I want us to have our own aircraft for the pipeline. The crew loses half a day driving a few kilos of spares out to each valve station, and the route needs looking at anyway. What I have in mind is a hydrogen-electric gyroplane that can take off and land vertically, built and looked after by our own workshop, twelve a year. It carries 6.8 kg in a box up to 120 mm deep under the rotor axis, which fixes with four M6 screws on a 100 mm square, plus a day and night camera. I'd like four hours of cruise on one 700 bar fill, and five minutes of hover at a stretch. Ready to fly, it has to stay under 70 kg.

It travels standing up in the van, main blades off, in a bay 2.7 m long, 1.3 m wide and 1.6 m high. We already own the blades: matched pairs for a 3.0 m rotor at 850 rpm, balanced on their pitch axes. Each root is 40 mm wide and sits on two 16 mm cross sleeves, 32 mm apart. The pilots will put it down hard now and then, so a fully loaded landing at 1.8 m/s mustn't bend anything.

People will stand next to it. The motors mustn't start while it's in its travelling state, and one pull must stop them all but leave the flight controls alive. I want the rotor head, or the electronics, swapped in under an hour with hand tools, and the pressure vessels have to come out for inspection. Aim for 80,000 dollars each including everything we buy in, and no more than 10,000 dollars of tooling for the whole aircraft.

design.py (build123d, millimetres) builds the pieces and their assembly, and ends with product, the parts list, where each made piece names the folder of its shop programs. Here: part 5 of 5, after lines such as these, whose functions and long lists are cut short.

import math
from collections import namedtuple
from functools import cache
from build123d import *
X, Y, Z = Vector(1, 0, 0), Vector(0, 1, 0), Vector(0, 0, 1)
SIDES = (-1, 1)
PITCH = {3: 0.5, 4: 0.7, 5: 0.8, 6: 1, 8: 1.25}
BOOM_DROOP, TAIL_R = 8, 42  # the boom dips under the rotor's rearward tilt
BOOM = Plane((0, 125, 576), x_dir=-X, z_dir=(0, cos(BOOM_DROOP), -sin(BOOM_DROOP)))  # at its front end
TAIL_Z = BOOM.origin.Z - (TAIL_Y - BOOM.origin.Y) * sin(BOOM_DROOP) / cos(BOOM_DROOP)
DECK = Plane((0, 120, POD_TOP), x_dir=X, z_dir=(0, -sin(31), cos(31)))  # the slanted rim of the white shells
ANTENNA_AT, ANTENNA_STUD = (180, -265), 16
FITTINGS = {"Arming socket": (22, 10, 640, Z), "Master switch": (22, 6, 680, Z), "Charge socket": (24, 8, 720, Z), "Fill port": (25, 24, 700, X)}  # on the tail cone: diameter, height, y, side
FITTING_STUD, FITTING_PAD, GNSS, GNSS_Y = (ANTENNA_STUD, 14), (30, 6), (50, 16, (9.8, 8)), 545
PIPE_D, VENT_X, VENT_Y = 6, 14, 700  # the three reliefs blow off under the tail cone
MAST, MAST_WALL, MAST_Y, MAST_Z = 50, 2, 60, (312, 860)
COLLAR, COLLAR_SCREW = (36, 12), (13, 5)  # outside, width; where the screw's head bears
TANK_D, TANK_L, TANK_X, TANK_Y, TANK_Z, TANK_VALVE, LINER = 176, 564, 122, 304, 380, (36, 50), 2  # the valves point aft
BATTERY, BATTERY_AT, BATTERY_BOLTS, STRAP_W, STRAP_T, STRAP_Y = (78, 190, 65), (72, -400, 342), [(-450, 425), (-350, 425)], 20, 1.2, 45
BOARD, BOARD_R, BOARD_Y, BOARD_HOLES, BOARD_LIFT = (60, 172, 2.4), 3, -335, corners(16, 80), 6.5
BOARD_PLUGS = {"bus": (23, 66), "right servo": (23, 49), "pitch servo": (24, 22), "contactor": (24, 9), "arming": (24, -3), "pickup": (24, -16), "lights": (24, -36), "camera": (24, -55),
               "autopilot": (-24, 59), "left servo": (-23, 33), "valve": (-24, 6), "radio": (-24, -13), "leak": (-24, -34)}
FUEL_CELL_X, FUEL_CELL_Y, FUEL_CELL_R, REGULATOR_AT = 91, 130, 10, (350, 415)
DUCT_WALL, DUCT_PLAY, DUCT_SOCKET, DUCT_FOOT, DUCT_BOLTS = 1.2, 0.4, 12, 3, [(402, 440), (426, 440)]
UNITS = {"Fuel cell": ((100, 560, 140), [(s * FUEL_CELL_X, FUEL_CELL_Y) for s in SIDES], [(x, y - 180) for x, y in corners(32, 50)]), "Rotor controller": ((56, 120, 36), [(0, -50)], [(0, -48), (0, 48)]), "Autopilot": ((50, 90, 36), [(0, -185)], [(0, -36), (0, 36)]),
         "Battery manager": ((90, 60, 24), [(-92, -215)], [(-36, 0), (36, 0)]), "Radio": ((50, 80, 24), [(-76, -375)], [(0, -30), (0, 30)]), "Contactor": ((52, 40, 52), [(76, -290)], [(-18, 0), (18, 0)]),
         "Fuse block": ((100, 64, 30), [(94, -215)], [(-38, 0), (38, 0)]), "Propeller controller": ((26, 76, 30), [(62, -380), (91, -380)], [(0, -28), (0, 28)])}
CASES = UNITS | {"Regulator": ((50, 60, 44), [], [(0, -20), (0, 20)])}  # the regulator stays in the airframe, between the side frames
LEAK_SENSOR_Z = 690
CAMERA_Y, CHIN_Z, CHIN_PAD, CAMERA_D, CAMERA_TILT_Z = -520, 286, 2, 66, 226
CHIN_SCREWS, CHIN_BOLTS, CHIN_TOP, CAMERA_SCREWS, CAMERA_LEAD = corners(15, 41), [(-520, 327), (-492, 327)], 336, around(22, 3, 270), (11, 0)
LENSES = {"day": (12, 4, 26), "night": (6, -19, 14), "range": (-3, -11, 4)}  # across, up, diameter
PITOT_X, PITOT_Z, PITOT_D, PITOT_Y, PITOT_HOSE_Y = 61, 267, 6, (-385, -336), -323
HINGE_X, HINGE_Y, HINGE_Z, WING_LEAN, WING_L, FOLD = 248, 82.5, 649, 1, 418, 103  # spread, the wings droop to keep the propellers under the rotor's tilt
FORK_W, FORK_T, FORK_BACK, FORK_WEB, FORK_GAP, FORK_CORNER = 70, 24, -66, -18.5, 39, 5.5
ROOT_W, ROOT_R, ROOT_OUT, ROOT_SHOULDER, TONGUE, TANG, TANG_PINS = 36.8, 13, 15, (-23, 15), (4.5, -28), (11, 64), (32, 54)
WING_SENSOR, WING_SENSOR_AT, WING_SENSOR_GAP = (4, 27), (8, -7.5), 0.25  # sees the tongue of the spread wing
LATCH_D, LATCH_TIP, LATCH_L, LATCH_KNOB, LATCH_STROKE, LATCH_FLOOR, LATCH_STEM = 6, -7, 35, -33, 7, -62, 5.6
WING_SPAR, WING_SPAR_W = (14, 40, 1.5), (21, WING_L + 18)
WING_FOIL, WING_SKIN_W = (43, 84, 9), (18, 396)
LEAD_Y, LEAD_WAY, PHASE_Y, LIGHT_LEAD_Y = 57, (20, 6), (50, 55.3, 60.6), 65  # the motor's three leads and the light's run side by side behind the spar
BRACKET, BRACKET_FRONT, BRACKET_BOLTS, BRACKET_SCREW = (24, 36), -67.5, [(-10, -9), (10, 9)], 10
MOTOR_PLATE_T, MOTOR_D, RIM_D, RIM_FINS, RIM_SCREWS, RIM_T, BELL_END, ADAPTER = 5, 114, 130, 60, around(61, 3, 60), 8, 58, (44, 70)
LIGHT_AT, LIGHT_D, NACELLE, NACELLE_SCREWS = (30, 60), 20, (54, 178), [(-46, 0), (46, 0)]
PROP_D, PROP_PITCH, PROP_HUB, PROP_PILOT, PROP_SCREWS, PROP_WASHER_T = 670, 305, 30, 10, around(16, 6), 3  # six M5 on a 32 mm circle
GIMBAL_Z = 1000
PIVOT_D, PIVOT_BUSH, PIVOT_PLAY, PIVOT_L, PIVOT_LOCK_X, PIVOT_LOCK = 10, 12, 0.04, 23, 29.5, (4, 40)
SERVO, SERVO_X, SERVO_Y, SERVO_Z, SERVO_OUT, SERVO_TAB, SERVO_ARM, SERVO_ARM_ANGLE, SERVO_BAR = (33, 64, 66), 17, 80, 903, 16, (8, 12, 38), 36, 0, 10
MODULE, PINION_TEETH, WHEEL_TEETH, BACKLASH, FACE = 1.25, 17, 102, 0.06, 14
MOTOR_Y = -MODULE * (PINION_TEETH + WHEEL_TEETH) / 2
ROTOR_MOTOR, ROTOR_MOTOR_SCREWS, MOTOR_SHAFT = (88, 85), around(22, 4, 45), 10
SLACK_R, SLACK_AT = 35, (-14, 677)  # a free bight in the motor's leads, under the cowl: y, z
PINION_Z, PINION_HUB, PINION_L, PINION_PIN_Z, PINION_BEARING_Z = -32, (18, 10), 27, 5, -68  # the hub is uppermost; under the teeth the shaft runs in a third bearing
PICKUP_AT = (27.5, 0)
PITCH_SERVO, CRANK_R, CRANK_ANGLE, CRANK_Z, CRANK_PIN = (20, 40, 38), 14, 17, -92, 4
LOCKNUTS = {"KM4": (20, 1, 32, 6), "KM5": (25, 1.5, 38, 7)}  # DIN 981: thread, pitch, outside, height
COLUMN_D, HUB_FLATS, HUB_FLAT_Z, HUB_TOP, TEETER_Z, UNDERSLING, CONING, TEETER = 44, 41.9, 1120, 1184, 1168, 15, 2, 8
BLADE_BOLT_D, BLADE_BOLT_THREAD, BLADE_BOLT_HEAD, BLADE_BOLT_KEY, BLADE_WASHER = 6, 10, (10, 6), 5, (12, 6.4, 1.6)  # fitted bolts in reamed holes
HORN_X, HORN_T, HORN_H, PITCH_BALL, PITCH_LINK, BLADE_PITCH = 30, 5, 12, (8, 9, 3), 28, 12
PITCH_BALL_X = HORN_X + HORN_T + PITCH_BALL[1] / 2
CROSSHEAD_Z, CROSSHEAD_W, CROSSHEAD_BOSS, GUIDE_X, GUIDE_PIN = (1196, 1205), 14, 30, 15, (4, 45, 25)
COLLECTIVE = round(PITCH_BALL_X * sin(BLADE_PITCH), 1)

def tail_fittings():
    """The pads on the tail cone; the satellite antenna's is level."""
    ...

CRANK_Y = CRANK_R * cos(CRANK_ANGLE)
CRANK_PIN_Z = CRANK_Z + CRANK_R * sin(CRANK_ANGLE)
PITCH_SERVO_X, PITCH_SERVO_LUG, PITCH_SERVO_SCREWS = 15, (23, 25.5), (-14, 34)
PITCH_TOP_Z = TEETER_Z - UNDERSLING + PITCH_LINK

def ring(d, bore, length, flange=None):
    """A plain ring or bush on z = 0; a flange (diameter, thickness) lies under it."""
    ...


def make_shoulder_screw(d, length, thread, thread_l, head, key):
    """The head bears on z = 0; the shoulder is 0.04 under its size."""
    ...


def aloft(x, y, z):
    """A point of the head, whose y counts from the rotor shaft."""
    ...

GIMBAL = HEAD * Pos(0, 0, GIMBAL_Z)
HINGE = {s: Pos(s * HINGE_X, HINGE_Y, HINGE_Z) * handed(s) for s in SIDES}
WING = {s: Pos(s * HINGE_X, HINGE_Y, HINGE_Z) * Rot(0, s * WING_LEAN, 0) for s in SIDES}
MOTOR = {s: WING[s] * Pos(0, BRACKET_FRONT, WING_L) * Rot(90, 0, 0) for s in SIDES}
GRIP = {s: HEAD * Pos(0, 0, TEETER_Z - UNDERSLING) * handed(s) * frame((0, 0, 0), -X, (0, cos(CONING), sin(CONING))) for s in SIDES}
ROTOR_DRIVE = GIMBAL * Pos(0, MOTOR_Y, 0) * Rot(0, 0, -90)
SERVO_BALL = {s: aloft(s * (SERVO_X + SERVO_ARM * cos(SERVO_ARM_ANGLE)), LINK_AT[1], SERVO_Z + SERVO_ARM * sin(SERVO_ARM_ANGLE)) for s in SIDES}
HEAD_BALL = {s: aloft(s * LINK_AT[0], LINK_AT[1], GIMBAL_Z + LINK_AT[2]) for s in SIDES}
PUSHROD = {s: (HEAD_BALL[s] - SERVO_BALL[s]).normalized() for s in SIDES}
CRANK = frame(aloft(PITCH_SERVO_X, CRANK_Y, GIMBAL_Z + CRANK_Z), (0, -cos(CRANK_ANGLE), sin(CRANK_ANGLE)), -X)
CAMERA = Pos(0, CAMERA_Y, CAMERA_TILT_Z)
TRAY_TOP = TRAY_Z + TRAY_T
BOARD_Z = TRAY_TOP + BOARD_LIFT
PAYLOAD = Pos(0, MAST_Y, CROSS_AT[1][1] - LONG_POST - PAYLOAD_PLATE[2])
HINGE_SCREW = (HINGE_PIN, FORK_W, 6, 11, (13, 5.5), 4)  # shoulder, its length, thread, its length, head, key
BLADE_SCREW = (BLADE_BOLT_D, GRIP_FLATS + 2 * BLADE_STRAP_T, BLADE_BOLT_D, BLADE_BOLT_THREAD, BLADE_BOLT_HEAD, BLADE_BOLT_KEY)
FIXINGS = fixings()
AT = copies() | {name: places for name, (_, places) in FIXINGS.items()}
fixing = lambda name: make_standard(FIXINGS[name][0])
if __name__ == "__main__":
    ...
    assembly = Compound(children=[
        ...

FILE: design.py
        *[at * fixing("Housing dowel") for at in AT["Housing dowel"]],  # Housing dowel
        *[at * fixing("Guard dowel") for at in AT["Guard dowel"]],  # Guard dowel
        *[at * fixing("Servo mount screw") for at in AT["Servo mount screw"]],  # Servo mount screw
        *[at * fixing("Pickup screw") for at in AT["Pickup screw"]],  # Pickup screw
        *[at * fixing("Pitch servo screw") for at in AT["Pitch servo screw"]],  # Pitch servo screw
        *[at * fixing("Crank pin") for at in AT["Crank pin"]],  # Crank pin
        *[at * fixing("Hub screw") for at in AT["Hub screw"]],  # Hub screw
        *[at * fixing("Hub dowel") for at in AT["Hub dowel"]],  # Hub dowel
        *[at * fixing("Guide pin") for at in AT["Guide pin"]],  # Guide pin
        *[at * fixing("Rod nut") for at in AT["Rod nut"]],  # Rod nut
        *[at * fixing("Retainer screw") for at in AT["Retainer screw"]],  # Retainer screw
        *[at * fixing("Cheek screw") for at in AT["Cheek screw"]],  # Cheek screw
        *[at * fixing("Stop bolt") for at in AT["Stop bolt"]],  # Stop bolt
        *[at * fixing("Stop nut") for at in AT["Stop nut"]],  # Stop nut
        *[at * fixing("Horn screw") for at in AT["Horn screw"]],  # Horn screw
        *[at * fixing("Horn ball screw") for at in AT["Horn ball screw"]],  # Horn ball screw
        *[at * fixing("Crosshead ball screw") for at in AT["Crosshead ball screw"]],  # Crosshead ball screw
        *[at * make_shoulder_screw(*BLADE_SCREW) for at in AT["Blade bolt"]],  # Blade bolt
        *[at * ring(*BLADE_WASHER) for at in AT["Blade washer"]],  # Blade washer
        *[at * fixing("Blade nut") for at in AT["Blade nut"]],  # Blade nut
    ])

    # ============================================================ The product
    def every(*names):
        return [f"{name}-{k + 1}" for name in names for k in range(len(AT.get(name, [0])))]

    def of(s, *names):
        """The left or front half of these pieces' copies for s = -1, the other half for s = 1."""
        return [copy for name in names for k, copy in enumerate(every(name)) if (2 * k >= len(AT[name])) == (s > 0)]

    def xyz(v):
        return [round(c, 4) + 0 for c in Vector(v)]

    def made(material, finish, *names, **more):
        return {name: {"folder": name.lower().replace(" ", "_"), "material": material, "finish": finish, **more} for name in names}

    def bought(what, finish, material, grams, *threads, **more):
        return {"bought": what, "finish": finish, "material": material, "grams": grams, **({"threads": [t for group in threads for t in group]} if threads else {}), **more}

    def thread(d, starts, run, pitch=None, male=False):
        return [{"male": male, "d": d, "pitch": pitch or PITCH[d], "from": xyz(p), "to": xyz(Vector(p) + run)} for p in starts]

    def unit(name, what, grams, finish="black anodised"):
        return {name: bought(what, finish, "aluminium", grams, thread(4, CASES[name][2], Z * 8))}

    def shoulder_screw(size, grams, kind="shoulder screw"):
        d, length, end, end_l, *_ = size
        return bought(f"{kind} {d} x {length} with M{end} end", "stainless steel", "stainless steel", grams, thread(end, [(0, 0, -length)], -Z * end_l, male=True))

    def locknut(size, grams):
        d, pitch, _, high = LOCKNUTS[size]
        return bought(f"shaft nut DIN 981 {size} M{d} x {pitch}", "steel", "steel", grams, thread(d, [(0, 0, 0)], Z * high, pitch))

    YELLOW, WHITE, BLACK, BRIGHT, DARK = "#f9b027 paint", "white paint", "black paint", "clear anodised aluminium", "black anodised"
    NAME = {-1: "left", 1: "right"}
    BLADE = {-1: "front", 1: "rear"}
    TILT_SERVO, PITCH_DRIVE = "brushless servo actuator 33 x 64 x 66, 50 V, 14 N m and 3 A at stall, with arm", "brushless servo 20 x 40 x 38, 7.4 V, 3.5 N m and 3 A at stall, with arm"
    MAIN_MOTOR, PROP_MOTOR, TURRET = "self-ventilated brushless outrunner motor 88 x 85, 50 V, 140 rpm/V, 6.8 kW, shaft 10 x 40", "brushless outrunner motor 114 x 53, 50 V, 110 rpm/V, 2.2 kW", "day and night camera turret 70 mm with brushless pan and tilt motors, 12 V 10 W"
    PUSH_LINK, BLADE_LINK = "turnbuckle ball link M5 with 4 mm high-misalignment balls, 61 to 67 between centres", "turnbuckle ball link M3, 26 to 30 between centres"
    PIECES = {
        **made("ASA", WHITE, "Left shell", "Right shell"),
        **made("PA12", YELLOW, "Nose cap", "Hatch", "Cowl", "Front mast fairing", "Rear mast fairing"),
        **made("PA12", WHITE, "Tail cone", "Left scoop", "Right scoop", "Saddle", "Front head shell", "Rear head shell", "Head cap", "Left stub", "Right stub", "Wing skin", "Tail centre", "Tail panel", "Left fin", "Right fin",
               "Skid nose", "Skid tail", "Skid body nose", "Skid body tail"),
        **made("PA12", BLACK, "Grille", "Chin plate", "Hanger", "Nacelle", "Latch slider"),
        **made("PA12", "grey plastic", "Left front sill", "Left rear sill", "Right front sill", "Right rear sill", "Left front cradle", "Left rear cradle", "Right front cradle", "Right rear cradle", "Battery cradle", "Chin block", "Left duct", "Right duct"),
        **made("PVC", WHITE, "Skid body"),
        **made("rubber EPDM", "black rubber", "Camera pad"),
        **made("aluminium 5052-H32", BRIGHT, "Tray", "Guard lid"),
        **made("aluminium 6061-T6", BRIGHT, "Side frame", "Mast", "Cross member", "Frame web", "Boom clamp", "Tray rail", "Wing spar", "Pylon pad", "Servo bar", "Gear guard", "Servo mount"),
        **made("aluminium 6061-T6", WHITE, "Boom", "Skid rail", "Payload plate"),
        **made("aluminium 6061-T6", DARK, "Foot plate", "Tie rod", "Motor bracket", "Motor plate", "Propeller washer"),
        **made("aluminium 7075-T6", DARK, "Front bow", "Rear bow", "Hub", "Cheek plate", "Teeter stop", "Pitch horn"),
        **made("aluminium 7075-T6", WHITE, "Hinge fork", "Wing root", "Short post", "Long post"),
        **made("aluminium 7075-T6", BRIGHT, "Stub spar", "Tail spar", "Pylon plate", "Roll block", "Roll fork", "Bearing housing", "Drive plate", "Anchor block", "Grip", "Blade strap", "Blade sleeve", "Crosshead", "Bearing retainer"),
        **made("aluminium 7075-T6", "aluminium", "Stem collar", "Stem inner spacer", "Stem outer spacer", "Stem nut spacer", "Shaft inner spacer", "Shaft outer spacer", "Clutch spacer", "Grip inner spacer", "Grip outer spacer"),
        **made("alloy steel 42CrMo4", "blackened steel", "Rotor shaft", "Roll stem"),
        **made("case-hardening steel 16MnCr5", "blackened steel", "Pinion", "Wheel"),
        **made("stainless steel 420", "stainless steel", "Latch bolt", "Pivot pin", "Teeter pin"),
        **made("stainless steel 303", "stainless steel", "Pitch rod"),
        **made("phosphor bronze", "bronze", "Slot block"),
        **made("stainless steel 304", "stainless steel", "Latch spring"),
        **made("FR4", "green", "Power board"),
        **{name: {"bought": size} for name, (size, _) in FIXINGS.items()},
        **{f"{name} {which} ring": {"bought": f"BEARING {size}"} for name, size in (("Shaft", 6005), ("Pinion", 6000), ("Crosshead", 625)) for which in ("inner", "outer")},
        **{f"{name} {which} ring": bought(what, "steel", "steel", grams) for name, what, masses in (
            ("Stem", "double-row angular contact ball bearing 3004 2RS, 20 x 42 x 16", (30, 60)), ("Grip", "ball bearing 6904 2RS, 20 x 37 x 9", (12, 25)), ("Thrust", "thrust ball bearing 51104, 20 x 35 x 10", (23, 14)))
           for which, grams in zip(("inner", "outer"), masses)},
        **unit("Fuel cell", "air-cooled PEM fuel cell module 2.2 kW with fan, purge into its exhaust, CAN, and a DC/DC output limited to 50 V and 50 A", 3000),
        **unit("Rotor controller", "brushless motor controller 60 V 250 A with governor", 380),
        **unit("Propeller controller", "reversing brushless motor controller 60 V 80 A", 110),
        **unit("Autopilot", "autopilot with inertial unit and air data sensors, 5 V 3 W", 130),
        **unit("Regulator", "hydrogen regulator 700 to 0.8 bar with inlet manifold, relief and pressure sensor", 310, "aluminium"),
        **unit("Radio", "encrypted data and video radio 12 V 8 W", 120),
        **unit("Contactor", "sealed DC contactor 250 A with precharge, 12 V coil", 190, "black plastic"),
        **unit("Fuse block", "bus block for bolt-down MIDI fuses, 58 V: battery 200 A, fuel cells 2 x 60 A, rotor 175 A, propellers 2 x 60 A; blade fuse for the board 15 A", 230, "black plastic"),
        **unit("Battery manager", "12S battery management unit 60 V 200 A with main switch, charge limit, balancer, current sensor and CAN", 150),
        "Hydrogen cylinder": bought("type IV hydrogen cylinder 9.5 l, 700 bar, with normally closed 12 V solenoid valve and thermal relief", "dark grey paint", "carbon fibre", 6060),
        "Battery": bought("lithium polymer pack 6S 16 Ah with protection board and thermistor", "blue plastic", "plastic", 2000),
        "Battery strap": bought("hook and loop strap 20 mm", "black fabric", "fabric", 8, flexible=True),
        "Cradle liner": bought("microcellular polyurethane foam strip 28 x 3, 40 kPa at 25 % squeeze", "black rubber", "foam", 11),
        "Wing sensor": bought("inductive proximity sensor 4 x 27, 5 V, 1.5 mm range", "stainless steel", "stainless steel", 2),
        "Leak sensor": bought("hydrogen leak sensor 5 V", "black plastic", "plastic", 15),
        "Satellite antenna": bought("GNSS antenna 50 mm", WHITE, "plastic", 45),
        **{name: bought(f"{what}, M16 x 1 panel mount", finish, material, grams, thread(FITTING_STUD[0], [(0, 0, 0)], -Z * FITTING_STUD[1], 1, True)) for name, what, finish, material, grams in (
            ("Arming socket", "arming plug and socket, the stop switch of all three motors", "red plastic", "plastic", 15), ("Master switch", "key switch 60 V 1 A", "black plastic", "plastic", 18),
            ("Charge socket", "capped charging socket 60 V 20 A", "black plastic", "plastic", 15), ("Fill port", "hydrogen filling receptacle 700 bar with check valve", "stainless steel", "stainless steel", 70))},
        "Antenna": bought("stub antenna 2.4 GHz, M16 x 1 bulkhead mount", WHITE, "plastic", 45, thread(ANTENNA_STUD, [(0, 0, 0)], -Z * 10, 1, True)),
        "Antenna washer": bought("EPDM washer 16 x 22 x 2", "black rubber", "rubber EPDM", 0.5),
        **{name: bought("panel nut M16 x 1", "nickel", "brass", 4, thread(ANTENNA_STUD, [(0, 0, 0)], Z * 4, 1)) for name in ("Antenna nut", "Panel nut")},
        "Airspeed probe": bought("pitot tube 6 mm", "aluminium", "aluminium", 4),
        "Position light": bought("LED position light 12 V 1 W", "white plastic", "plastic", 12),
        "Camera base": bought(TURRET, WHITE, "aluminium", 50, thread(3, CAMERA_SCREWS, -Z * 4.5)),
        "Camera yoke": bought(TURRET, WHITE, "aluminium", 120),
        "Camera head": bought(TURRET, WHITE, "aluminium", 160),
        **{f"{name.title()} lens": bought(TURRET, "#30343a paint", "glass", grams) for name, grams in zip(LENSES, (15, 1.6, 0.4))},
        "Hex spacer": bought("aluminium hexagon spacer M4 x 50, tapped both ends", "aluminium", "aluminium", 6, thread(4, [(0, 0, 0)], Z * 15), thread(4, [(0, 0, MAST)], -Z * 15)),
        "Mast sleeve": bought("aluminium spacer tube 8 x 5.2 x 50", "aluminium", "aluminium", 4),
        "Spar collar": bought("slit clamping collar 18 x 36 x 12", "aluminium", "aluminium", 22, thread(4, [(COLLAR_SCREW[0], -0.75, COLLAR[1] / 2)], -Y * 9)),
        **{name: bought(f"spring pin ISO 8752 4 x {length}", "stainless steel", "stainless steel", length / 16) for name, length in (("Fork pin", FORK_T), ("Wing pin", WING_SPAR[0]), ("Pinion pin", PINION_HUB[0]), ("Pivot lock pin", PIVOT_LOCK[1]))},
        "Rod pin": bought("spring pin ISO 8752 2 x 18", "stainless steel", "stainless steel", 0.3),
        "Hinge pin": shoulder_screw(HINGE_SCREW, 35),
        "Blade bolt": shoulder_screw(BLADE_SCREW, 15, "close-tolerance bolt, A286, ground shank"), "Blade washer": {"bought": "ISO7089 M6"},
        **{name: bought(f"flanged PTFE-lined bush {size}", "bronze", "bronze", 3) for name, size in (("Hinge bush", "8 x 10 x 9.5"), ("Pivot bush", "10 x 12 x 9"), ("Teeter bush", "10 x 12 x 5"))},
        "Rod bush": bought("sintered bronze bush 6 x 10 x 10", "bronze", "bronze", 3),
        "Grip nut": locknut("KM4", 19), "Stem nut": locknut("KM4", 19), "Shaft nut": locknut("KM5", 25),
        **{f"{name} tab washer": bought(f"tab washer DIN 5406 {size}", "steel", "steel", grams) for name, size, grams in (("Grip", "MB4", 4), ("Stem", "MB4", 4), ("Shaft", "MB5", 6))},
        "Grip washer": bought("PTFE-lined thrust washer 24 x 42 x 1.5", "bronze", "bronze", 10),
        "Stem circlip": bought("circlip DIN 472 42 x 1.75", "blackened steel", "spring steel", 5.4, flexible=True),
        "Clutch": bought("sprag clutch bearing CSK25P, 25 x 52 x 15", "steel", "steel", 140),
        "Clutch key": bought("parallel key DIN 6885-3 B 8 x 5 x 14", "steel", "steel", 4.4),
        "Rotor pickup": bought("Hall gear-tooth speed sensor 5 V, flange mount", "black plastic", "plastic", 10),
        "Rotor stator": bought(MAIN_MOTOR, DARK, "steel", 1030, thread(5, ROTOR_MOTOR_SCREWS, Z * 11)),
        "Rotor bell": bought(MAIN_MOTOR, DARK, "steel", 670),
        "Propeller stator": bought(PROP_MOTOR, DARK, "aluminium", 480),
        "Propeller bell": bought(PROP_MOTOR, DARK, "aluminium", 340, thread(5, [(x, y, ADAPTER[1]) for x, y in PROP_SCREWS], -Z * 14)),
        **{f"{NAME[s].title()} propeller": bought(f"three-blade carbon propeller {PROP_D} x {PROP_PITCH}, {NAME[s]} hand", BLACK, "carbon fibre", 310) for s in SIDES},
        "Tilt servo": bought(TILT_SERVO, DARK, "aluminium", 450),
        "Servo arm": bought(TILT_SERVO, "aluminium", "aluminium", 30, thread(4, [(SERVO_ARM, 0, 10)], -Z * 7)),
        "Pitch servo": bought(PITCH_DRIVE, DARK, "aluminium", 75),
        "Pitch crank": bought(PITCH_DRIVE, "aluminium", "aluminium", 5),
        "Pushrod": bought(PUSH_LINK, "blackened steel", "steel", 21), **{name: bought(PUSH_LINK, "steel", "steel", 4.5) for name in ("Servo ball", "Head ball")},
        "Pitch link": bought(BLADE_LINK, "blackened steel", "steel", 7), **{name: bought(BLADE_LINK, "steel", "steel", 1.5) for name in ("Horn ball", "Crosshead ball")},
    }

    BODIES = {
        "frame": every("Mast"),
        "roll fork": every("Roll fork", "Roll stem", "Stem collar", "Stem inner ring", "Stem inner spacer", "Stem nut spacer", "Stem tab washer", "Stem nut", "Pivot bush"),
        "head": every("Bearing housing", "Pivot pin", "Pivot lock pin", "Housing dowel", "Shaft outer ring", "Shaft outer spacer", "Drive plate", "Drive plate screw", "Rotor stator", "Rotor motor screw", "Guard lid", "Gear guard", "Guard screw",
                      "Guard dowel", "Pinion outer ring", "Servo mount", "Servo mount screw", "Pitch servo", "Pitch servo screw", "Rotor pickup", "Pickup screw", "Head ball", "Head ball screw"),
        "rotor": every("Rotor shaft", "Shaft inner ring", "Shaft inner spacer", "Clutch spacer", "Clutch", "Clutch key", "Wheel", "Shaft tab washer", "Shaft nut", "Hub", "Hub screw", "Hub dowel", "Rod bush", "Guide pin", "Teeter pin"),
        "rotor motor": every("Rotor bell", "Pinion", "Pinion pin", "Pinion inner ring"),
        "teeter bar": every("Cheek plate", "Teeter bush", "Teeter stop", "Stop bolt", "Stop nut", "Cheek screw", "Anchor block", "Thrust outer ring", "Grip outer spacer", "Grip outer ring"),
        "pitch crank": every("Pitch crank", "Crank pin"),
        "pitch rod": every("Pitch rod", "Rod pin", "Slot block", "Crosshead inner ring", "Rod nut"),
        "crosshead": every("Crosshead", "Crosshead outer ring", "Bearing retainer", "Retainer screw", "Crosshead ball", "Crosshead ball screw"),
        "camera yoke": every("Camera yoke"),
        "camera head": every("Camera head", "Day lens", "Night lens", "Range lens"),
    }
    JOINTS, LOOPS, STOPS, SPRINGS, DRIVES = [], [], [], [], []

    def joint(name, kind, on, moves, at, axis, travel=None, **more):
        JOINTS.append({"name": name, "type": kind, "on": on, "moves": moves, "at": xyz(at), "axis": xyz(axis), **({"range": travel} if travel else {}), **more})

    def drive(name, by, rated, peak, speed, **more):
        DRIVES.append({"joint": name, "by": by, "rated": rated, "peak": peak, "speed": speed, **more})

    joint("head roll", "hinge", "frame", "roll fork", GIMBAL.position, Y, [-10, 10])
    joint("head pitch", "hinge", "roll fork", "head", GIMBAL.position, -X, [-5, 20])

    joint("rotor", "hinge", "head", "rotor", GIMBAL.position, Z, after={"left fold": FOLD, "right fold": FOLD})
    joint("rotor motor", "hinge", "head", "rotor motor", ROTOR_DRIVE.position, Z)
    joint("teeter", "hinge", "rotor", "teeter bar", aloft(0, 0, TEETER_Z), X, [-TEETER, TEETER], holds_by="load")
    joint("collective", "hinge", "head", "pitch crank", CRANK.position, X, [0, 2 * CRANK_ANGLE])
    joint("pitch rod", "slide", "head", "pitch rod", GIMBAL.position, -Z, [0, COLLECTIVE])
    joint("crosshead", "slide", "rotor", "crosshead", aloft(0, 0, CROSSHEAD_Z[0]), -Z, [0, COLLECTIVE])
    joint("camera pan", "hinge", "frame", "camera yoke", CAMERA.position, Z)
    joint("camera tilt", "hinge", "camera yoke", "camera head", CAMERA.position, X, [-30, 90])
    LOOPS += [{"between": ["pitch rod", "pitch crank"], "type": "slot", "at": [0, MAST_Y, GIMBAL_Z + CRANK_PIN_Z], "axis": xyz(X), "along": xyz(Y)}, {"between": ["pitch rod", "crosshead"], "at": [0, MAST_Y, CROSSHEAD_Z[1] - 2], "axis": xyz(Z)}]
    drive("head roll", of(-1, "Tilt servo", "Servo arm"), 12, 44, 100, **{"with": "head pitch"})
    drive("head pitch", of(1, "Tilt servo", "Servo arm"), 14, 50, 100, **{"with": "head roll"})
    drive("rotor", every("Rotor stator", "Rotor bell"), 74, 90, 850 * 6)
    drive("collective", every("Pitch servo", "Pitch crank"), 1.2, 3.5, 400)
    drive("camera pan", every("Camera base", "Camera yoke"), 0.08, 0.2, 120)
    drive("camera tilt", every("Camera yoke", "Camera head"), 0.08, 0.2, 120)
    for s in SIDES:
        side, blade = NAME[s], BLADE[s]
        BODIES |= {f"{side} servo arm": of(s, "Servo arm", "Servo ball", "Servo ball screw"), f"{side} pushrod": of(s, "Pushrod"), f"{blade} pitch link": of(s, "Pitch link"),
                   f"{blade} grip": of(s, "Grip", "Thrust inner ring", "Grip inner spacer", "Grip inner ring", "Grip washer", "Grip tab washer", "Grip nut", "Pitch horn", "Horn screw", "Horn ball", "Horn ball screw", "Blade strap", "Blade sleeve", "Blade bolt", "Blade washer", "Blade nut"),
                   f"{side} latch": of(s, "Latch bolt", "Latch slider", "Latch screw"),
                   f"{side} wing": of(s, "Wing root", "Hinge bush", "Wing spar", "Wing pin", "Wing skin", "Motor bracket", "Bracket bolt", "Bracket nut", "Motor plate", "Motor plate screw", "Nacelle", "Nacelle screw",
                                      "Position light", "Propeller stator", "Stator screw"),
                   f"{side} propeller": of(s, "Propeller bell", "Propeller washer", "Propeller screw") + every(f"{side.title()} propeller")}
        joint(f"{side} servo", "hinge", "frame", f"{side} servo arm", aloft(s * SERVO_X, SERVO_Y, SERVO_Z), Y * s)
        joint(f"{side} pushrod", "ball", f"{side} servo arm", f"{side} pushrod", SERVO_BALL[s], PUSHROD[s])
        joint(f"{blade} blade pitch", "hinge", "teeter bar", f"{blade} grip", GRIP[s].position, Plane(GRIP[s]).z_dir, [0, BLADE_PITCH])
        joint(f"{blade} pitch link", "ball", "crosshead", f"{blade} pitch link", aloft(s * PITCH_BALL_X, 0, PITCH_TOP_Z), Z)
        joint(f"{side} latch", "slide", "frame", f"{side} latch", (HINGE[s] * Pos(LATCH_KNOB, 0, 0)).position, X * -s, [0, LATCH_STROKE])
        joint(f"{side} fold", "hinge", "frame", f"{side} wing", HINGE[s].position, Y * s, [0, FOLD], after={f"{side} latch": LATCH_STROKE}, holds_by=of(s, "Latch bolt", "Wing root"))
        joint(f"{side} propeller", "hinge", f"{side} wing", f"{side} propeller", MOTOR[s].position, Y * -s, after={f"{side} fold": FOLD})
        LOOPS += [{"between": [f"{side} pushrod", "head"], "type": "ball", "at": xyz(HEAD_BALL[s])}, {"between": [f"{blade} pitch link", f"{blade} grip"], "type": "ball", "at": [s * PITCH_BALL_X, MAST_Y, TEETER_Z - UNDERSLING]}]
        STOPS += [{"joint": "teeter", "at": -s * TEETER, "between": [*of(s, "Teeter stop"), "Hub-1"]}, *({"joint": f"{side} fold", "at": at, "between": of(s, "Wing root", "Hinge fork")} for at in (0, FOLD)),
                  *({"joint": f"{side} latch", "at": at, "between": of(s, "Latch slider", "Hinge fork")} for at in (0, LATCH_STROKE))]
        SPRINGS += [{"copy": of(s, "Latch spring")[0], "from": ["frame", xyz((HINGE[s] * Pos(LATCH_FLOOR + 1, 0, 0)).position)], "to": [f"{side} latch", xyz((HINGE[s] * Pos(LATCH_TIP - LATCH_L, 0, 0)).position)]}]
        drive(f"{side} propeller", of(s, "Propeller stator", "Propeller bell"), 4.5, 6.5, 4500 * 6)

    def joined(how, firsts, seconds):
        """Each of the first copies to its own one of the second, in order."""
        return [[copy, seconds[k * len(seconds) // len(firsts)], how] for k, copy in enumerate(firsts)]

    shells = every("Left shell", "Right shell")
    JOINS = [
        *joined("glue", every("Left front sill", "Left rear sill", "Right front sill", "Right rear sill"), shells), *joined("glue", every("Left scoop", "Right scoop"), shells), *joined("glue", every("Left stub", "Right stub"), shells),
        *joined("glue", every("Boom"), every("Tail centre")), *joined("glue", every("Grille"), every("Cowl")), *joined("glue", every("Satellite antenna"), every("Tail cone")),
        *joined("glue", every("Airspeed probe"), every("Saddle")), *joined("glue", every("Leak sensor"), every("Mast")), *joined("glue", every("Position light"), every("Motor plate")),
        *joined("glue", every("Wing sensor"), every("Hinge fork")), *joined("glue", every("Wing spar"), every("Wing root")),
        *joined("glue", every("Wing skin"), every("Wing spar")), *joined("glue", every("Tail spar"), every("Tail centre")), *joined("glue", every("Tail panel", "Left fin", "Right fin"), ["Tail spar-1"]),
        *joined("glue", every("Tail panel", "Left fin", "Right fin"), ["Tail spar-2"]), *joined("glue", every("Hanger"), every("Tie rod")),
        *(join for end in ("nose", "tail") for join in joined("glue", every(f"Skid {end}"), every("Skid rail")) + joined("glue", every(f"Skid body {end}"), every("Skid body"))),
        *joined("clamp", every("Boom clamp"), every("Boom")), *joined("clamp", every("Spar collar"), 2 * every("Stub spar")), *joined("clamp", every("Cradle liner"), every("Hydrogen cylinder")),
        *joined("clamp", every("Left front cradle", "Left rear cradle", "Right front cradle", "Right rear cradle"), every("Cradle liner")),
        *joined("tie", every("Battery strap"), every("Battery")), *joined("tie", every("Battery strap"), every("Battery cradle")),
        *(join for pair in (("Rail nut", "Tray rail"), ("Standoff", "Tray"), ("Fork pin", "Hinge fork"), ("Wing pin", "Wing root"), ("Hinge bush", "Wing root"), ("Pivot bush", "Roll fork"), ("Teeter bush", "Cheek plate"), ("Guide pin", "Hub"),
                            ("Pinion pin", "Pinion"), ("Clutch", "Wheel"), ("Roll stem", "Roll fork"), ("Crank pin", "Pitch crank"), ("Crosshead outer ring", "Crosshead"), ("Nose insert", "Nose cap"), ("Cowl insert", "Cowl"),
                            ("Pivot lock pin", "Bearing housing"), ("Housing dowel", "Bearing housing"), ("Guard dowel", "Gear guard"), ("Hub dowel", "Rotor shaft"), ("Rod pin", "Slot block"), ("Pinion outer ring", "Gear guard"), ("Pinion inner ring", "Rotor bell"))
          for join in joined("press", every(pair[0]), every(pair[1]))),
        *joined("snap", every("Stem circlip"), every("Roll block")),
        *joined("press", every("Rod bush"), every("Rotor shaft", "Hub")),
        *joined("press", every("Clamp insert"), every("Left front cradle", "Left rear cradle", "Right front cradle", "Right rear cradle")),
        *joined("press", every("Collar insert"), every("Front mast fairing", "Rear mast fairing")), *joined("press", every("Cap insert"), every("Front head shell", "Rear head shell")),
        *(join for s in SIDES for join in joined("press", of(s, "Hanger insert"), of(s, "Skid body nose", "Skid body tail"))
          + joined("press", of(s, "Sill insert"), 4 * every(f"{NAME[s].title()} front sill") + 3 * every(f"{NAME[s].title()} rear sill"))),
    ]

    # ------------------------------------------------------------ Order of assembly
    def put(names, way=Z, travel=60, **more):
        return [{"put": names, "from": xyz(way), "travel": travel, **more}]

    def through_hatch(names, *moves):
        return [{"put": names, "path": [xyz(move) for move in (*moves, -Y * 900)]}]

    def axially(names, travel=60, sign=1):
        """Each comes in along its own axis; those that lie parallel share a step."""
        ways = {}
        for copy in names:
            name, number = copy.rsplit("-", 1)
            ways.setdefault(tuple(xyz(Plane(AT[name][int(number) - 1]).z_dir * sign)), []).append(copy)
        return [step for way, group in ways.items() for step in put(group, way, travel)]

    def screw(*names, side=None, travel=90):
        return [step for name in names for step in axially(of(side, name) if side else every(name), travel)]

    def group(name, *steps):
        return [{"group": name, "steps": [step for part in steps for step in part]}]

    def gear_steps(s):
        side, out = NAME[s], X * s
        return (group(f"{side} skid body", put(of(s, "Skid body")),
                      *(group(f"{side} skid body {end}", put(of(s, f"Skid body {end}")), put(inserts, -out)) + put([f"@{side} skid body {end}"], way, 80)
                        for end, way, inserts in (("nose", -Y, of(s, "Hanger insert")[:2]), ("tail", Y, of(s, "Hanger insert")[2:]))))
                + group(f"{side} skid", put(of(s, "Skid rail")), put(of(s, "Skid nose"), -Y, 80), put(of(s, "Skid tail"), Y, 80), put(of(s, "Hanger"), Z, 90), put(of(s, "Tie rod"), Y, 700), screw("Hanger face screw", side=s, travel=15))
                + put(of(s, "Foot plate"), out) + put([f"@{side} skid"], out) + screw("Skid bolt", "Skid nut", side=s)
                + put([f"@{side} skid body"], out, 90) + screw("Hanger screw", side=s))

    def wing_steps(s):
        side, out, up = NAME[s], X * s, Plane(WING[s]).z_dir
        return (put(every(f"{side.title()} stub"), out, 140)
                + group(f"{side} fork", put(of(s, "Hinge fork")), put(of(s, "Wing sensor"), -out), put(of(s, "Latch spring"), out, 90), put(of(s, "Latch bolt"), out, 90), put(of(s, "Latch slider")), screw("Latch screw", side=s))
                + put([f"@{side} fork"], out, 90) + put(of(s, "Fork pin"), -Z, 50)
                + group(f"{side} wing", put(of(s, "Wing root")), axially(of(s, "Hinge bush"), 30, -1), put(of(s, "Wing spar"), up), axially(of(s, "Wing pin"), 30), put(of(s, "Wing skin"), up, 440),
                        put(of(s, "Motor bracket"), up), screw("Bracket bolt", "Bracket nut", side=s), put(of(s, "Motor plate"), -Y), screw("Motor plate screw", side=s), put(of(s, "Nacelle"), Y, 200), screw("Nacelle screw", side=s),
                        put(of(s, "Position light"), up), put(of(s, "Propeller stator", "Propeller bell"), -Y), screw("Stator screw", side=s))
                + put([f"@{side} wing"], out, 100) + axially(of(s, "Hinge pin"), 100) + screw("Hinge nut", side=s))

    def grip_steps(s):
        out = Plane(GRIP[s]).z_dir
        sideways, rings = Plane(GRIP[s]).x_dir, of(s, "Grip inner ring", "Grip outer ring")
        return group(f"{BLADE[s]} grip", put(of(s, "Anchor block")), put(rings[1::2], -out), put(of(s, "Grip outer spacer"), -out), put(of(s, "Thrust inner ring", "Thrust outer ring"), -out),
                     put(of(s, "Grip inner spacer"), -out), put(rings[::2], -out), put(of(s, "Grip washer"), out), put(of(s, "Grip"), out, 80), put(of(s, "Grip tab washer"), -out), put(of(s, "Grip nut"), -out),
                     put(of(s, "Blade strap")[:1], -sideways), put(of(s, "Blade sleeve")), put(of(s, "Blade strap")[1:], sideways), put(of(s, "Blade bolt"), sideways, 70), put(of(s, "Blade washer"), -sideways), screw("Blade nut", side=s))

    ORDER = (
        put(every("Mast")) + put(["Side frame-1"], -X) + put(every("Cross member"), -Z) + put(every("Mast sleeve", "Hex spacer", "Frame web", "Boom clamp", "Chin block", "Regulator"), X) + screw("Regulator screw") + put(["Side frame-2"], X)
        + group("tail cone", put(every("Tail cone")), axially(every("Satellite antenna", *FITTINGS)), screw("Panel nut", travel=15))
        + group("boom", put(every("Boom")), put(["@tail cone"], -BOOM.z_dir, 800)) + put(["@boom"], BOOM.z_dir, 400)
        + screw("Frame bolt", "Frame nut", "Cross member screw", "Web screw", "Chin bolt", "Chin nut") + put(every("Stub spar"), X, 300) + [step for s in SIDES for step in put(of(s, "Spar collar"), X * s, 200)] + screw("Spar collar screw") + put(every("Leak sensor"), Z, 200)
        + [step for s in SIDES for step in group(f"{NAME[s]} rail", put(of(s, "Tray rail")), screw("Rail nut", side=s)) + put([f"@{NAME[s]} rail"], Z) + screw("Rail screw", side=s, travel=30)]
        + put(every("Left front cradle", "Left rear cradle"), -X) + put(every("Right front cradle", "Right rear cradle"), X) + screw("Cradle screw", "Clamp insert", travel=25)
        + put(every("Cradle liner"), -Y, 30) + put(every("Hydrogen cylinder"), -Y, 900) + screw("Clamp screw")
        + [step for s in SIDES for step in put(of(s, "Battery cradle"), X * s) + screw("Battery cradle screw", side=s)]
        + put(every("Left duct"), -X) + put(every("Right duct"), X) + screw("Duct screw", travel=25)
        + group("tail", put(every("Tail centre")), put(every("Tail spar"), X, 700), *(put(of(s, "Tail panel"), X * s, 400) + put(every(f"{NAME[s].title()} fin"), X * s) for s in SIDES))
        + put(["@tail"], Z, 100) + screw("Tail bolt", "Tail nut")
        + [step for s in SIDES for side in [NAME[s].title()] for step in
           group(f"{NAME[s]} shell", put(every(f"{side} shell")), put(every(f"{side} front sill", f"{side} rear sill"), X * -s, 260), screw("Sill insert", side=s), put(every(f"{side} scoop"), X * s),
                 axially(of(s, "Antenna")), axially(of(s, "Antenna washer"), 40), axially(of(s, "Antenna nut"), 40)) + put([f"@{NAME[s]} shell"], X * s, 260)]
        + screw("Shell screw")
        + group("camera", put(every("Chin plate")), put(every("Camera pad"), -Z), put(every("Camera base", "Camera yoke", "Camera head", "Day lens", "Night lens", "Range lens"), -Z), screw("Camera screw"))
        + put(["@camera"], -Z) + screw("Chin screw")
        + group("saddle", put(every("Saddle")), put(every("Airspeed probe"), -Y)) + put(["@saddle"], -Z) + put(every("Short post", "Long post"), -Z, 80) + put(every("Front bow", "Rear bow", "Payload plate"), -Z)
        + screw("Front bow bolt", "Rear bow bolt", "Payload bolt")
        + [step for s in SIDES for step in gear_steps(s)]
        + [step for s in SIDES for step in wing_steps(s)]
        + [step for s in SIDES for step in through_hatch(of(s, "Battery"), Z * 45) + put(of(s, "Battery strap"), in_place="wound")]
        + group("equipment frame", put(every("Tray")), put(every("Standoff"), -Z), put(every(*UNITS, "Power board")), screw("Unit screw", "Board screw"))
        + through_hatch(["@equipment frame"], -Y * (DUCT_SOCKET + 2), Z * 3) + screw("Tray screw", travel=150)
        + [step for s in SIDES for step in put(of(s, "Pylon pad"), X * s) + put(of(s, "Pylon plate"), X * s)] + screw("Pylon bolt", "Pylon nut")
        + put(every("Servo bar"), Y) + screw("Servo bar screw") + put(of(-1, "Tilt servo", "Servo arm"), -Y, 120) + put(of(1, "Tilt servo", "Servo arm"), -Y, 120) + screw("Servo screw")
        + group("gimbal", put(every("Roll block")), put(["Stem inner ring-1", "Stem outer ring-1"], Y), put(every("Stem outer spacer"), Y), put(every("Stem inner spacer"), Y), put(["Stem inner ring-2", "Stem outer ring-2"], Y),
                put(every("Stem circlip"), Y), put(every("Stem collar"), -Y), put(every("Roll fork"), -Y), put(every("Roll stem"), -Y, 160), put(every("Stem nut spacer"), Y), put(every("Stem tab washer"), Y), put(every("Stem nut"), Y), axially(every("Pivot bush"), 20, -1))
        + group("shaft", put(every("Rotor shaft")), put(["Rod bush-1"], -Z), put(every("Hub dowel")), put(every("Hub")), screw("Hub screw"), put(["Rod bush-2"]))
        + group("wheel", put(every("Wheel")), put(every("Clutch")))
        + group("pitch servo", put(every("Pitch servo", "Pitch crank")), put(every("Crank pin"), -X), put(every("Slot block"), -X))
        + group("guard", put(every("Gear guard")), put(every("Guard dowel")), put(every("Pinion inner ring", "Pinion outer ring")))
        + group("rotor motor", put(every("Rotor stator", "Rotor bell")), put(every("Pinion"), -Z), put(every("Pinion pin"), -Y))
        + group("head module", put(every("Bearing housing")), put(["Shaft inner ring-2", "Shaft outer ring-2"], -Z), put(every("Shaft outer spacer"), -Z), put(every("Shaft inner spacer"), -Z), put(["Shaft inner ring-1", "Shaft outer ring-1"], -Z),
                put(every("Housing dowel"), -Z), put(every("Drive plate"), -Z), screw("Drive plate screw"), put(["@shaft"], Z, 140), put(["@rotor motor"], Z, 140), screw("Rotor motor screw"),
                put(every("Guard lid"), -Z), put(every("Clutch spacer"), -Z), put(every("Clutch key"), X), put(["@wheel"], -Z), put(every("Shaft tab washer"), -Z), put(every("Shaft nut"), -Z), put(["@guard"], -Z), screw("Guard screw"),
                put(every("Servo mount"), -Z), screw("Servo mount screw"), put(["@pitch servo"], -Z), screw("Pitch servo screw"), put(every("Pitch rod"), Z, 300), put(every("Rod pin"), -Y),
                put(["@gimbal"], Y, 120), axially(every("Pivot pin")), put(every("Pivot lock pin")), put(every("Rotor pickup")), screw("Pickup screw"))
        + [step for s in SIDES for step in put(of(s, "Pushrod", "Servo ball", "Head ball"), -Y)] + screw("Servo ball screw")
        + put(["@head module"], Z, 150) + screw("Head module screw", "Head ball screw")
        + put(every("Front mast fairing"), -Y, 200) + put(every("Rear mast fairing"), Y, 200) + screw("Fairing screw", "Collar insert")
        + [step for s in SIDES for where in [BLADE[s].title()] for step in group(f"{BLADE[s]} head shell", put(every(f"{where} head shell")), screw("Cap insert", side=s)) + put([f"@{BLADE[s]} head shell"], Y * s, 220)]
        + screw("Collar screw") + put(every("Head cap"), Z, 160) + screw("Cap screw")
        + group("cowl", put(every("Cowl")), screw("Cowl insert"), put(every("Grille"), -Y, 120)) + put(["@cowl"], (Z - Y * 4).normalized(), 400)
        + group("nose cap", put(every("Nose cap")), screw("Nose insert")) + put(["@nose cap"], -Y, 150) + put(every("Hatch"), DECK.z_dir, 150) + screw("Cover screw", travel=25)
        + grip_steps(-1) + grip_steps(1)
        + group("teeter bar", put(["Cheek plate-1"]), put(["Teeter bush-1"], X), put(["@front grip"], X), put(["@rear grip"], X), put(every("Teeter stop"), X),
                group("cheek", put(["Cheek plate-2"]), put(["Teeter bush-2"], -X)), put(["@cheek"], X), screw("Cheek screw", "Stop bolt", "Stop nut"))
        + put(["@teeter bar"], Z, 110) + axially(every("Teeter pin")) + screw("Guide pin") + [step for s in SIDES for step in put(of(s, "Pitch horn"), X * s)] + screw("Horn screw")
        + group("crosshead", put(every("Crosshead")), put(every("Crosshead inner ring", "Crosshead outer ring")), put(every("Bearing retainer")), screw("Retainer screw")) + put(["@crosshead"]) + screw("Rod nut")
        + [step for s in SIDES for step in put(of(s, "Pitch link", "Horn ball", "Crosshead ball"), X * s)] + screw("Horn ball screw", "Crosshead ball screw")
        + put(every("Left propeller", "Right propeller"), -Y, 200) + put(every("Propeller washer"), -Y) + screw("Propeller screw")
    )

    # ------------------------------------------------------------ Cables and hoses
    # Signal leads run as one sheathed cable each; plugs, and the hoses' self-sealing couplings at the fuel cells, are left off
    # Power leads are silicone wire: 10 mm is 25 mm2, 8 mm is 16 mm2 and 5 mm is 6 mm2
    def cable(d, finish, *points):
        """A point lies on the frame, or is (body, point). The cable passes it midway between the runs before and after."""
        spots = [(p[0], Vector(p[1])) if isinstance(p, tuple) and isinstance(p[0], str) else ("frame", Vector(p)) for p in points]
        runs = [(b - a).normalized() for (_, a), (_, b) in zip(spots, spots[1:])]
        return {"d": d, "finish": finish, "through": [[body, xyz(p), xyz((before + after).normalized())] for (body, p), before, after in zip(spots, runs[:1] + runs, runs + runs[-1:])]}

    def pair(d, aside, *points):
        """A red supply lead, and its black return beside it."""
        return [cable(d, POWER, *points), cable(d, SIGNAL, *(Vector(p) + aside for p in points))]

    def plug(name, rise=18):
        x, y = BOARD_PLUGS[name]
        return [(x, BOARD_Y + y, BOARD_Z + BOARD[2] + up) for up in (0, rise)]

    def lid(name, x, y, rise=12, k=0):
        """A terminal on top of a unit, and a point above it."""
        (*_, h), places, _ = UNITS[name]
        return [(places[k][0] + x, places[k][1] + y, TRAY_TOP + h + up) for up in (0, rise)]

    def cell(s, x, z):
        """A terminal on a fuel cell's front, and a point ahead of it."""
        return [(s * x, FUEL_CELL_Y - UNITS["Fuel cell"][0][1] / 2 - ahead, z) for ahead in (0, 8)]

    def regulator(x, y):
        """A port on top of the regulator, and a point above it."""
        return [(x, REGULATOR_AT[0] + y, REGULATOR_AT[1] + CASES["Regulator"][0][0] / 2 + up) for up in (0, 8)]

    def stud(name, length=FITTING_STUD[1]):
        """A point behind a fitting of the tail cone, and its terminal."""
        return [tail_fittings()[name].offset(-length - behind).origin for behind in (8, 0)]

    def overboard(x):
        return [(x, VENT_Y + y, TAIL_Z - TAIL_R + z) for y, z in ((-90, 36), (-30, 34), (-3, 20), (0, 8), (0, -8))]

    def up_the_mast(x, y):
        return [(x, -240, 590), (x, -90, 620), (x, y - 10, 690), (x, y, 780), (x, y, 845)]

    def mirror_x(s, *points):
        return [(s * x, y, z) for x, y, z in points]

    def to_the_tail(s, z):
        return mirror_x(s, (40, -180, z - 14), (45, -120, z), (45, 40, z), (45, 300, z), (34, 400, z), (32, 470, z), (26, 545, z - 20))

    def to_the_camera(dx, dy):
        return [(CAMERA_LEAD[0] + dx, CAMERA_Y + y + dy, z) for y, z in ((70, 490), (22, 400), (10, CHIN_TOP + 4), (9, 324), (1, 305), (0, 294), (0, CHIN_Z - CHIN_PAD))]

    def wing_lead(s, y, lead):
        """Over the fuel cell, in a loop that gives the fold its slack, and through shell, stub and wing to the nacelle."""
        wing, on, x = f"{NAME[s]} wing", lambda *p: (WING[s] * Pos(*p)).position, 118 - y
        return [*mirror_x(s, (x, -230, 612), (x, -150, 628), (x, 0, 628), (x, HINGE_Y + 30, 628), (x + 16, HINGE_Y + y + 10, 630), (104, HINGE_Y + y + 4, 640), (130, HINGE_Y + y, HINGE_Z), (160, HINGE_Y + y, HINGE_Z),
                          (HINGE_X - 30, HINGE_Y + y, HINGE_Z), (HINGE_X - 18, HINGE_Y + y, HINGE_Z)),
                *((wing, on(0, y, w)) for w in (WING_SKIN_W[0] - 2, WING_SKIN_W[0] + 4, 100, 340, WING_SKIN_W[1] - 4, WING_SKIN_W[1] + 2)), *((wing, on(s * out, aft, WING_L + w)) for out, aft, w in lead)]

    def rotor_lead(y):
        """In a bight that pays out as the head tilts, up the mast fairing, and round the drive plate to the stator."""
        bight = [(x * SLACK_R, SLACK_AT[0] + y, SLACK_AT[1] + z * SLACK_R) for x, z in ((0, -2), (0.3, -1.3), (1, -1), (1.7, -0.7), (2, 0), (1.7, 0.7), (1, 1), (0.3, 1.3), (0, 2))]
        return [*lid("Rotor controller", 0, 44 + y, 30), *bight, (12, y - 6, 790), (-6, y - 4, 850), (-30, y - 6, 892), *(("head", aloft(x, MOTOR_Y + y + aft, z)) for x, aft, z in ((-50, 9, 926), (-58, 10, 953), (-51, 6, 971), (-38, 2, 978), (-31, 0, 978)))]

    POWER, SIGNAL, HOSE, PIPE = "red rubber", "black rubber", "blue plastic", "stainless steel"
    PACK_END, PACK_TOP, VALVE_R, VALVE_END = BATTERY_AT[1] + BATTERY[1] / 2, BATTERY_AT[2] + BATTERY[2], TANK_VALVE[0] / 2, TANK_Y + TANK_VALVE[1]
    CHARGE_POLE = 3.5  # the charge socket's two terminals, from its axis
    CABLES = [
        # Power. The batteries' leads pass round the equipment frame's edge
        *(cable(5, finish, *cell(-1, 56, 590 + k), (-36, -182, 590 + k), (40, -186, 586 + k), (74 + k, -188, 562 + k), *lid("Fuse block", k - 14, 26, 20)[::-1]) for finish, k in ((POWER, 0), (SIGNAL, 7))),
        *pair(5, (7, 0, 0), *cell(1, 118, 560), (118, -184, 548), *lid("Fuse block", 24, 22, 14)[::-1]),
        cable(10, POWER, *((x, PACK_END + y, 386) for x, y in ((-64, 0), (-64, 8), (-28, 44), (28, 44), (64, 8), (64, 0)))),
        *(cable(10, finish, *mirror_x(s, (98, -324, PACK_TOP), (98, -324, PACK_TOP + 12), (120, -318, 474), (120, -304, 526), (116, -268, 556)), *lid(name, 20 * s, -18, 14)[::-1])
          for s, finish, name in ((-1, POWER, "Battery manager"), (1, SIGNAL, "Fuse block"))),
        cable(10, POWER, *lid("Battery manager", 30, 0, 16), (-26, -215, 556), (22, -215, 558), *lid("Fuse block", -38, 0, 14)[::-1]),
        *(cable(10, POWER, *lid("Fuse block", 10 * s - 18, -12, 26), (76 + 10 * s, -258, 570), *lid("Contactor", 10 * s, 0, 6)[::-1]) for s in SIDES),
        *(cable(10, finish, *lid("Fuse block", k - 24, 12 - k / 2, 16), (52 - k / 2, -194 - k, 562 + k), (20 - k, -166 - k, 574 + k), (18 - k, -120, 562), *lid("Rotor controller", 18 - k, -42, 12)[::-1]) for finish, k in ((POWER, 0), (SIGNAL, 12))),
        *(lead for k, x in enumerate((40, 100)) for lead in pair(5, (6, 0, 0), *lid("Fuse block", 46 * k - 46, -26, 10), (x, -268, 540), (x, -316, 538), *lid("Propeller controller", -3, 32, 10, k)[::-1])),
        *pair(3, (0, -4, 0), *lid("Fuse block", -47, -12, 10), (34, -246, 530), *plug("bus", 26)[::-1]),
        *(cable(8, POWER, *rotor_lead(y)) for y in (-8.5, 0, 8.5)),
        *(cable(5, POWER, *lid("Propeller controller", 6 * s * (1 - k), 8, 14, s > 0), *((x + 6 * s * (1 - k), y, z) for x, y, z in ([(82, -330, 578)] if s > 0 else [(34, -350 + 4 * k, 572), (-44, -300 + 4 * k, 598)])),
                *wing_lead(s, y, [(8, y - 10, 3 * k - 2), (22, 18, 5.5 * k - 4), (29, -40, 5.5 * k - 24), (29, -58, 5.5 * k - 27.5), (29, BRACKET_FRONT - MOTOR_PLATE_T - 4, 5.5 * k - 27.5)])) for s in SIDES for k, y in enumerate(PHASE_Y)),
        cable(6, POWER, *lid("Battery manager", 14, 20, 60), *to_the_tail(-1, 625), *(p - X * CHARGE_POLE for p in stud("Charge socket"))),
        cable(6, SIGNAL, *lid("Fuse block", 8, 10, 60), *((x - 7, y, z) for x, y, z in to_the_tail(1, 622)), *(p + X * CHARGE_POLE for p in stud("Charge socket"))),  # the charger's return, to the negative bus
        # From the power board
        *(cable(2, SIGNAL, *plug("lights", 40), *wing_lead(s, LIGHT_LEAD_Y, [(0, 52, 8), (4, 10, 25), (0, -38, 34), (0, BRACKET_FRONT + 16, 48), (0, BRACKET_FRONT + 16, 56), (10, BRACKET_FRONT + 14, 62), (LIGHT_AT[0] - LIGHT_D / 2, BRACKET_FRONT + 10, LIGHT_AT[1])])) for s in SIDES),
        *(cable(4, SIGNAL, *plug(f"{NAME[s]} servo", 30), *up_the_mast(16 * s, 24), *mirror_x(s, (16, 30, 863), (16, 48, 867), (17, 100, 867), (17, 160, 867), (17, 182, 876), (17, 184, SERVO_Z + SERVO_OUT - SERVO[1] / 2))) for s in SIDES),
        cable(3, SIGNAL, *plug("pitch servo", 30), *up_the_mast(26, 18), (34, 8, 876), *(("head", aloft(PITCH_SERVO_X + PITCH_SERVO[2] - 8, CRANK_Y - 10 - ahead, GIMBAL_Z + CRANK_Z - drop)) for ahead, drop in ((24, 6), (8, 0), (0, 0)))),
        cable(3, SIGNAL, *plug("pickup", 40), *up_the_mast(-26, 18), (-46, 44, 884), (-71, 70, 915), *(("head", aloft(*p)) for p in ((-76, 18, 962), (-64, 18, 1024), (-46, 2, 1046), (-PICKUP_AT[0] - 5, 0, 1046)))),
        cable(3, SIGNAL, *plug("leak", 36), (-30, -240, 580), (-34, -60, 615), (-40, 20, 670), (-36, 70, 724), (-10, 112, 716), (0, 108, LEAK_SENSOR_Z + 2), (0, MAST_Y + MAST / 2 + 14, LEAK_SENSOR_Z)),
        cable(3, SIGNAL, *plug("camera"), (18, -420, 514), *to_the_camera(2, 1.6)),
        cable(5, SIGNAL, *plug("autopilot", 24), (-20, -256, 540), (-14, -230, 540), *lid("Autopilot", -12, -30, 6)[::-1]),
        cable(3, SIGNAL, *plug("radio", 30), (-42, -356, 530), *lid("Radio", 16, 10, 8)[::-1]),
        cable(3, SIGNAL, *plug("contactor", 26), (36, -312, 520), (44, -294, 506), (50, -290, 505), (56, -290, 505)),
        cable(3, SIGNAL, *plug("arming", 50), *to_the_tail(1, 625), *stud("Arming socket")),
        *(cable(3, SIGNAL, *plug("valve", 30), *mirror_x(s, (26, -280, 545), (34, -200, 520), (35, -100, 512), (35, 230, 512), (36, 280, 480), (52, 312, 450), (108, 325, 426), (TANK_X, 325, TANK_Z + VALVE_R + 8), (TANK_X, 325, TANK_Z + VALVE_R))) for s in SIDES),
        # Signals
        *(cable(2.5, SIGNAL, *((HINGE[s] * Pos(x, y, z)).position for x, y, z in ((TONGUE[1] - WING_SENSOR_GAP - WING_SENSOR[1], *WING_SENSOR_AT), (FORK_BACK, *WING_SENSOR_AT), (FORK_BACK - 5, *WING_SENSOR_AT), (-92, 11, 0), (-125, 11, 0), (-150, 11, 0))),
                *mirror_x(s, (74, HINGE_Y - 6, 638), (56, 40, 636), (30, 0, 630), (24, -125, 560)), *lid("Autopilot", 8 * s, 20, 10)[::-1]) for s in SIDES),
        cable(3, SIGNAL, *lid("Autopilot", -6, 36, 6), (-6, -126, 534), *lid("Rotor controller", -6, -52, 6)[::-1]),
        *(cable(3, SIGNAL, *lid("Autopilot", 18, -40, 12), (30, -270, 556), (x - 14, -384, 544), *lid("Propeller controller", 0, -24, 10, k)[::-1]) for k, (x, _) in enumerate(UNITS["Propeller controller"][1])),
        cable(3, SIGNAL, *lid("Autopilot", -20, -40, 12), (-40, -290, 556), *lid("Radio", 16, 30, 20)[::-1]),
        cable(4, SIGNAL, *lid("Radio", 16, -20, 10), (-30, -418, 526), *to_the_camera(0, -2)),  # Ethernet: video and range
        cable(3, SIGNAL, *lid("Autopilot", 4, -40, 12), (2, -270, 540), (4, -410, 524), *to_the_camera(-2, 1.6)),  # serial: pan and tilt
        *(cable(3, SIGNAL, *lid("Autopilot", 20 * s, 0, 10), (s * 36, -178, 546), *cell(s, 54, 550)[::-1]) for s in SIDES),  # CAN
        cable(3, SIGNAL, *lid("Autopilot", -20, -14, 8), (-36, -200, 534), *lid("Battery manager", 40, 14, 16)[::-1]),
        cable(3, SIGNAL, *lid("Battery manager", 4, 20, 70), *to_the_tail(-1, 631), *stud("Master switch")),
        *(cable(4, SIGNAL, *mirror_x(s, (100, -344, PACK_TOP), (100, -344, PACK_TOP + 10), (116, -340, 474), (114, -332, 530)), *[(70, -312, 590), (-50, -280, 560)] * (s > 0), (-84 + 10 * s, -262, 540), *lid("Battery manager", 8 + 6 * s, -22, 12)[::-1])
          for s in SIDES),  # cell taps and thermistor of each pack
        cable(3, SIGNAL, *lid("Autopilot", -20, 38, 8), (-35, -110, 533), (-35, 0, 533), (-35, 180, 530), (-20, 232, 510), (-16, 335, 468), *regulator(-16, 10)[::-1]),  # tank pressure
        cable(3, SIGNAL, *lid("Autopilot", 20, -24, 70), *to_the_tail(1, 630), *stud("Satellite antenna", GNSS[2][1])),
        *(cable(3, SIGNAL, *lid("Radio", -16, 30 - 6 * s), (-40 + 80 * s, -318 - 18 * s, 540 + 20 * s), (s * 138, -304, 505), (s * 150, -290, 400), (at * Pos(0, 0, -30)).position, (at * Pos(0, 0, -10)).position) for s, at in zip(SIDES, AT["Antenna"])),

        *(cable(3, HOSE, *mirror_x(s, (PITOT_X, PITOT_Y[1], PITOT_Z), (PITOT_X, -333, PITOT_Z + 1), (PITOT_X, PITOT_HOSE_Y - 1, 278), (PITOT_X, PITOT_HOSE_Y, 296), (112, -320, 322), (130, -322, 380), (132, -324, 480), (110, -290, 566), (30, -250, 572)),
                *lid("Autopilot", 11 * s, -41, 20)[::-1]) for s in SIDES),
        # Hydrogen. All that holds 700 bar stays in the airframe, behind the cylinders, and every relief is piped overboard
        *(cable(PIPE_D, PIPE, *mirror_x(s, (TANK_X - VALVE_R, 335, TANK_Z), (TANK_X - VALVE_R - 8, 335, TANK_Z), (62, 314, 400), (28, 294, 416), (8, 312, 418), (8, REGULATOR_AT[0] - CASES["Regulator"][0][1] / 2, 418))) for s in SIDES),
        cable(PIPE_D, PIPE, *regulator(11, 0), (12, 376, 476), (14, 470, 480), (34, 650, 480), *stud("Fill port")),
        cable(PIPE_D, PIPE, *regulator(0, 20), (0, 394, 466), *overboard(0)),
        *(cable(PIPE_D, PIPE, *mirror_x(s, (TANK_X, VALVE_END, TANK_Z), (TANK_X, VALVE_END + 8, TANK_Z), (100, 420, 408), (50, 520, 450)), *overboard(s * VENT_X)) for s in SIDES),
        *(cable(PIPE_D, HOSE, *regulator(8 * s - 3, -22), *mirror_x(s, (12, 300, 478), (22, 232, 500), (35, 184, 520), (35, 100, 522), (35, -100, 522), (36, -160, 524), (56, -180, 526)), *cell(s, 76, 526)[::-1]) for s in SIDES),
    ]
    product = {
        "name": "Hydrogen-electric vertical take-off gyroplane",
        "yearly": 12,
        "pieces": PIECES,
        "bodies": BODIES,
        "joins": JOINS,
        "joints": JOINTS,
        "stops": STOPS,
        "loops": LOOPS,
        "couples": [{"follows": "rotor motor", "drive": "rotor", "ratio": -WHEEL_TEETH / PINION_TEETH, "between": ["Pinion-1", "Wheel-1"]}],
        "springs": SPRINGS,
        "drives": DRIVES,
        "tools": [{"on": "Payload plate-1", "at": xyz(PAYLOAD.position), "payload_kg": 6.8}],
        "balances": True,  # it flies
        # Drive and head are sized for 63 kg at 2 g under a 3.0 m rotor at 850 rpm, whose blades have their centres of mass on the pitch axes
        # With roll, pitch and teeter all at their ends, the blades pass boom, tail and the spread wings' propellers by 55 mm or more.
        # Hover takes 61 N m and 5.45 kW at the rotor and 8.7 kW in all, of which the battery gives its share for eight minutes at a time.
        # Cruise takes 3.8 kW with the rotor freewheeling; the fuel cells give 4.4 kW, so the battery is charged on the way, and 750 g of hydrogen last 3.3 hours.
        # Each fuel cell draws 0.06 m3/s of air through inlet, scoop and belly, and blows it out through its duct.
        # Bus, 44 to 50 V: two fuel cells (50 A each) and two 6S packs in series (98 A in hover, through the battery manager), each with its fuse -> contactor (198 A in hover) -> fuses
        # -> rotor controller (138 A) and two propeller controllers (up to 50 A each).
        # The battery manager balances the cells, limits their charge from the fuel cells or the charge socket, and parts the battery from the bus when the master switch is off.
        # Ahead of the contactor, 15 A -> power board, where each branch has its own fuse: 50 V 3 A to each tilt servo; 7.4 V 3 A to the pitch servo; 12 V 2 A to radio, contactor coil and the two cylinder valves;
        # a second 12 V 1 A to camera and lights; 5 V 1 A to autopilot, rotor pickup, leak sensor and wing sensors.
        # The arming plug lies in the contactor's coil circuit: pulled, it cuts all three motors and leaves the controls powered. The cylinder valves shut without current.
        # The autopilot commands the three controllers, the three servos, the contactor, the cylinder valves, the camera's pan and tilt and, over CAN, fuel cells and battery manager;
        # it reads pickup, leak sensor, tank pressure, probes, satellite antenna and radio. The camera's video goes to the radio over Ethernet.
        # It holds the contactor open until both wing sensors report the wings spread, and drops the blade pitch when the rotor loses power.
        "cables": CABLES,
        "order": ORDER,
        "show": [{"move": {"left latch": LATCH_STROKE, "right latch": LATCH_STROKE}, "seconds": 0.4},
                 {"move": {"left fold": FOLD, "right fold": FOLD, "camera tilt": 30}, "seconds": 1.6},
                 {"move": {"left latch": 0, "right latch": 0, "camera pan": -50}, "seconds": 0.4},
                 {"move": {"rotor": 360, "collective": 2 * CRANK_ANGLE, "left propeller": 720, "right propeller": 720, "camera pan": 50, "camera tilt": 60}, "seconds": 1.4, "steady": True},
                 {"move": {"rotor": 720, "head roll": 8, "teeter": 4, "left propeller": 1440, "right propeller": 1440}, "seconds": 1.1, "steady": True},
                 {"move": {"rotor": 1080, "head roll": 0, "head pitch": 12, "teeter": 0, "collective": 8, "left propeller": 2520, "right propeller": 2520, "camera pan": 0, "camera tilt": 15}, "seconds": 1.3, "steady": True}],
        "spec": {"grams": 48000,
                 "volts": 50, "loads": [{"on": "Payload plate-1", "newtons": 67, "way": [0, 0, -1]}, {"joint": "rotor", "newton_metres": 61}]},
    }
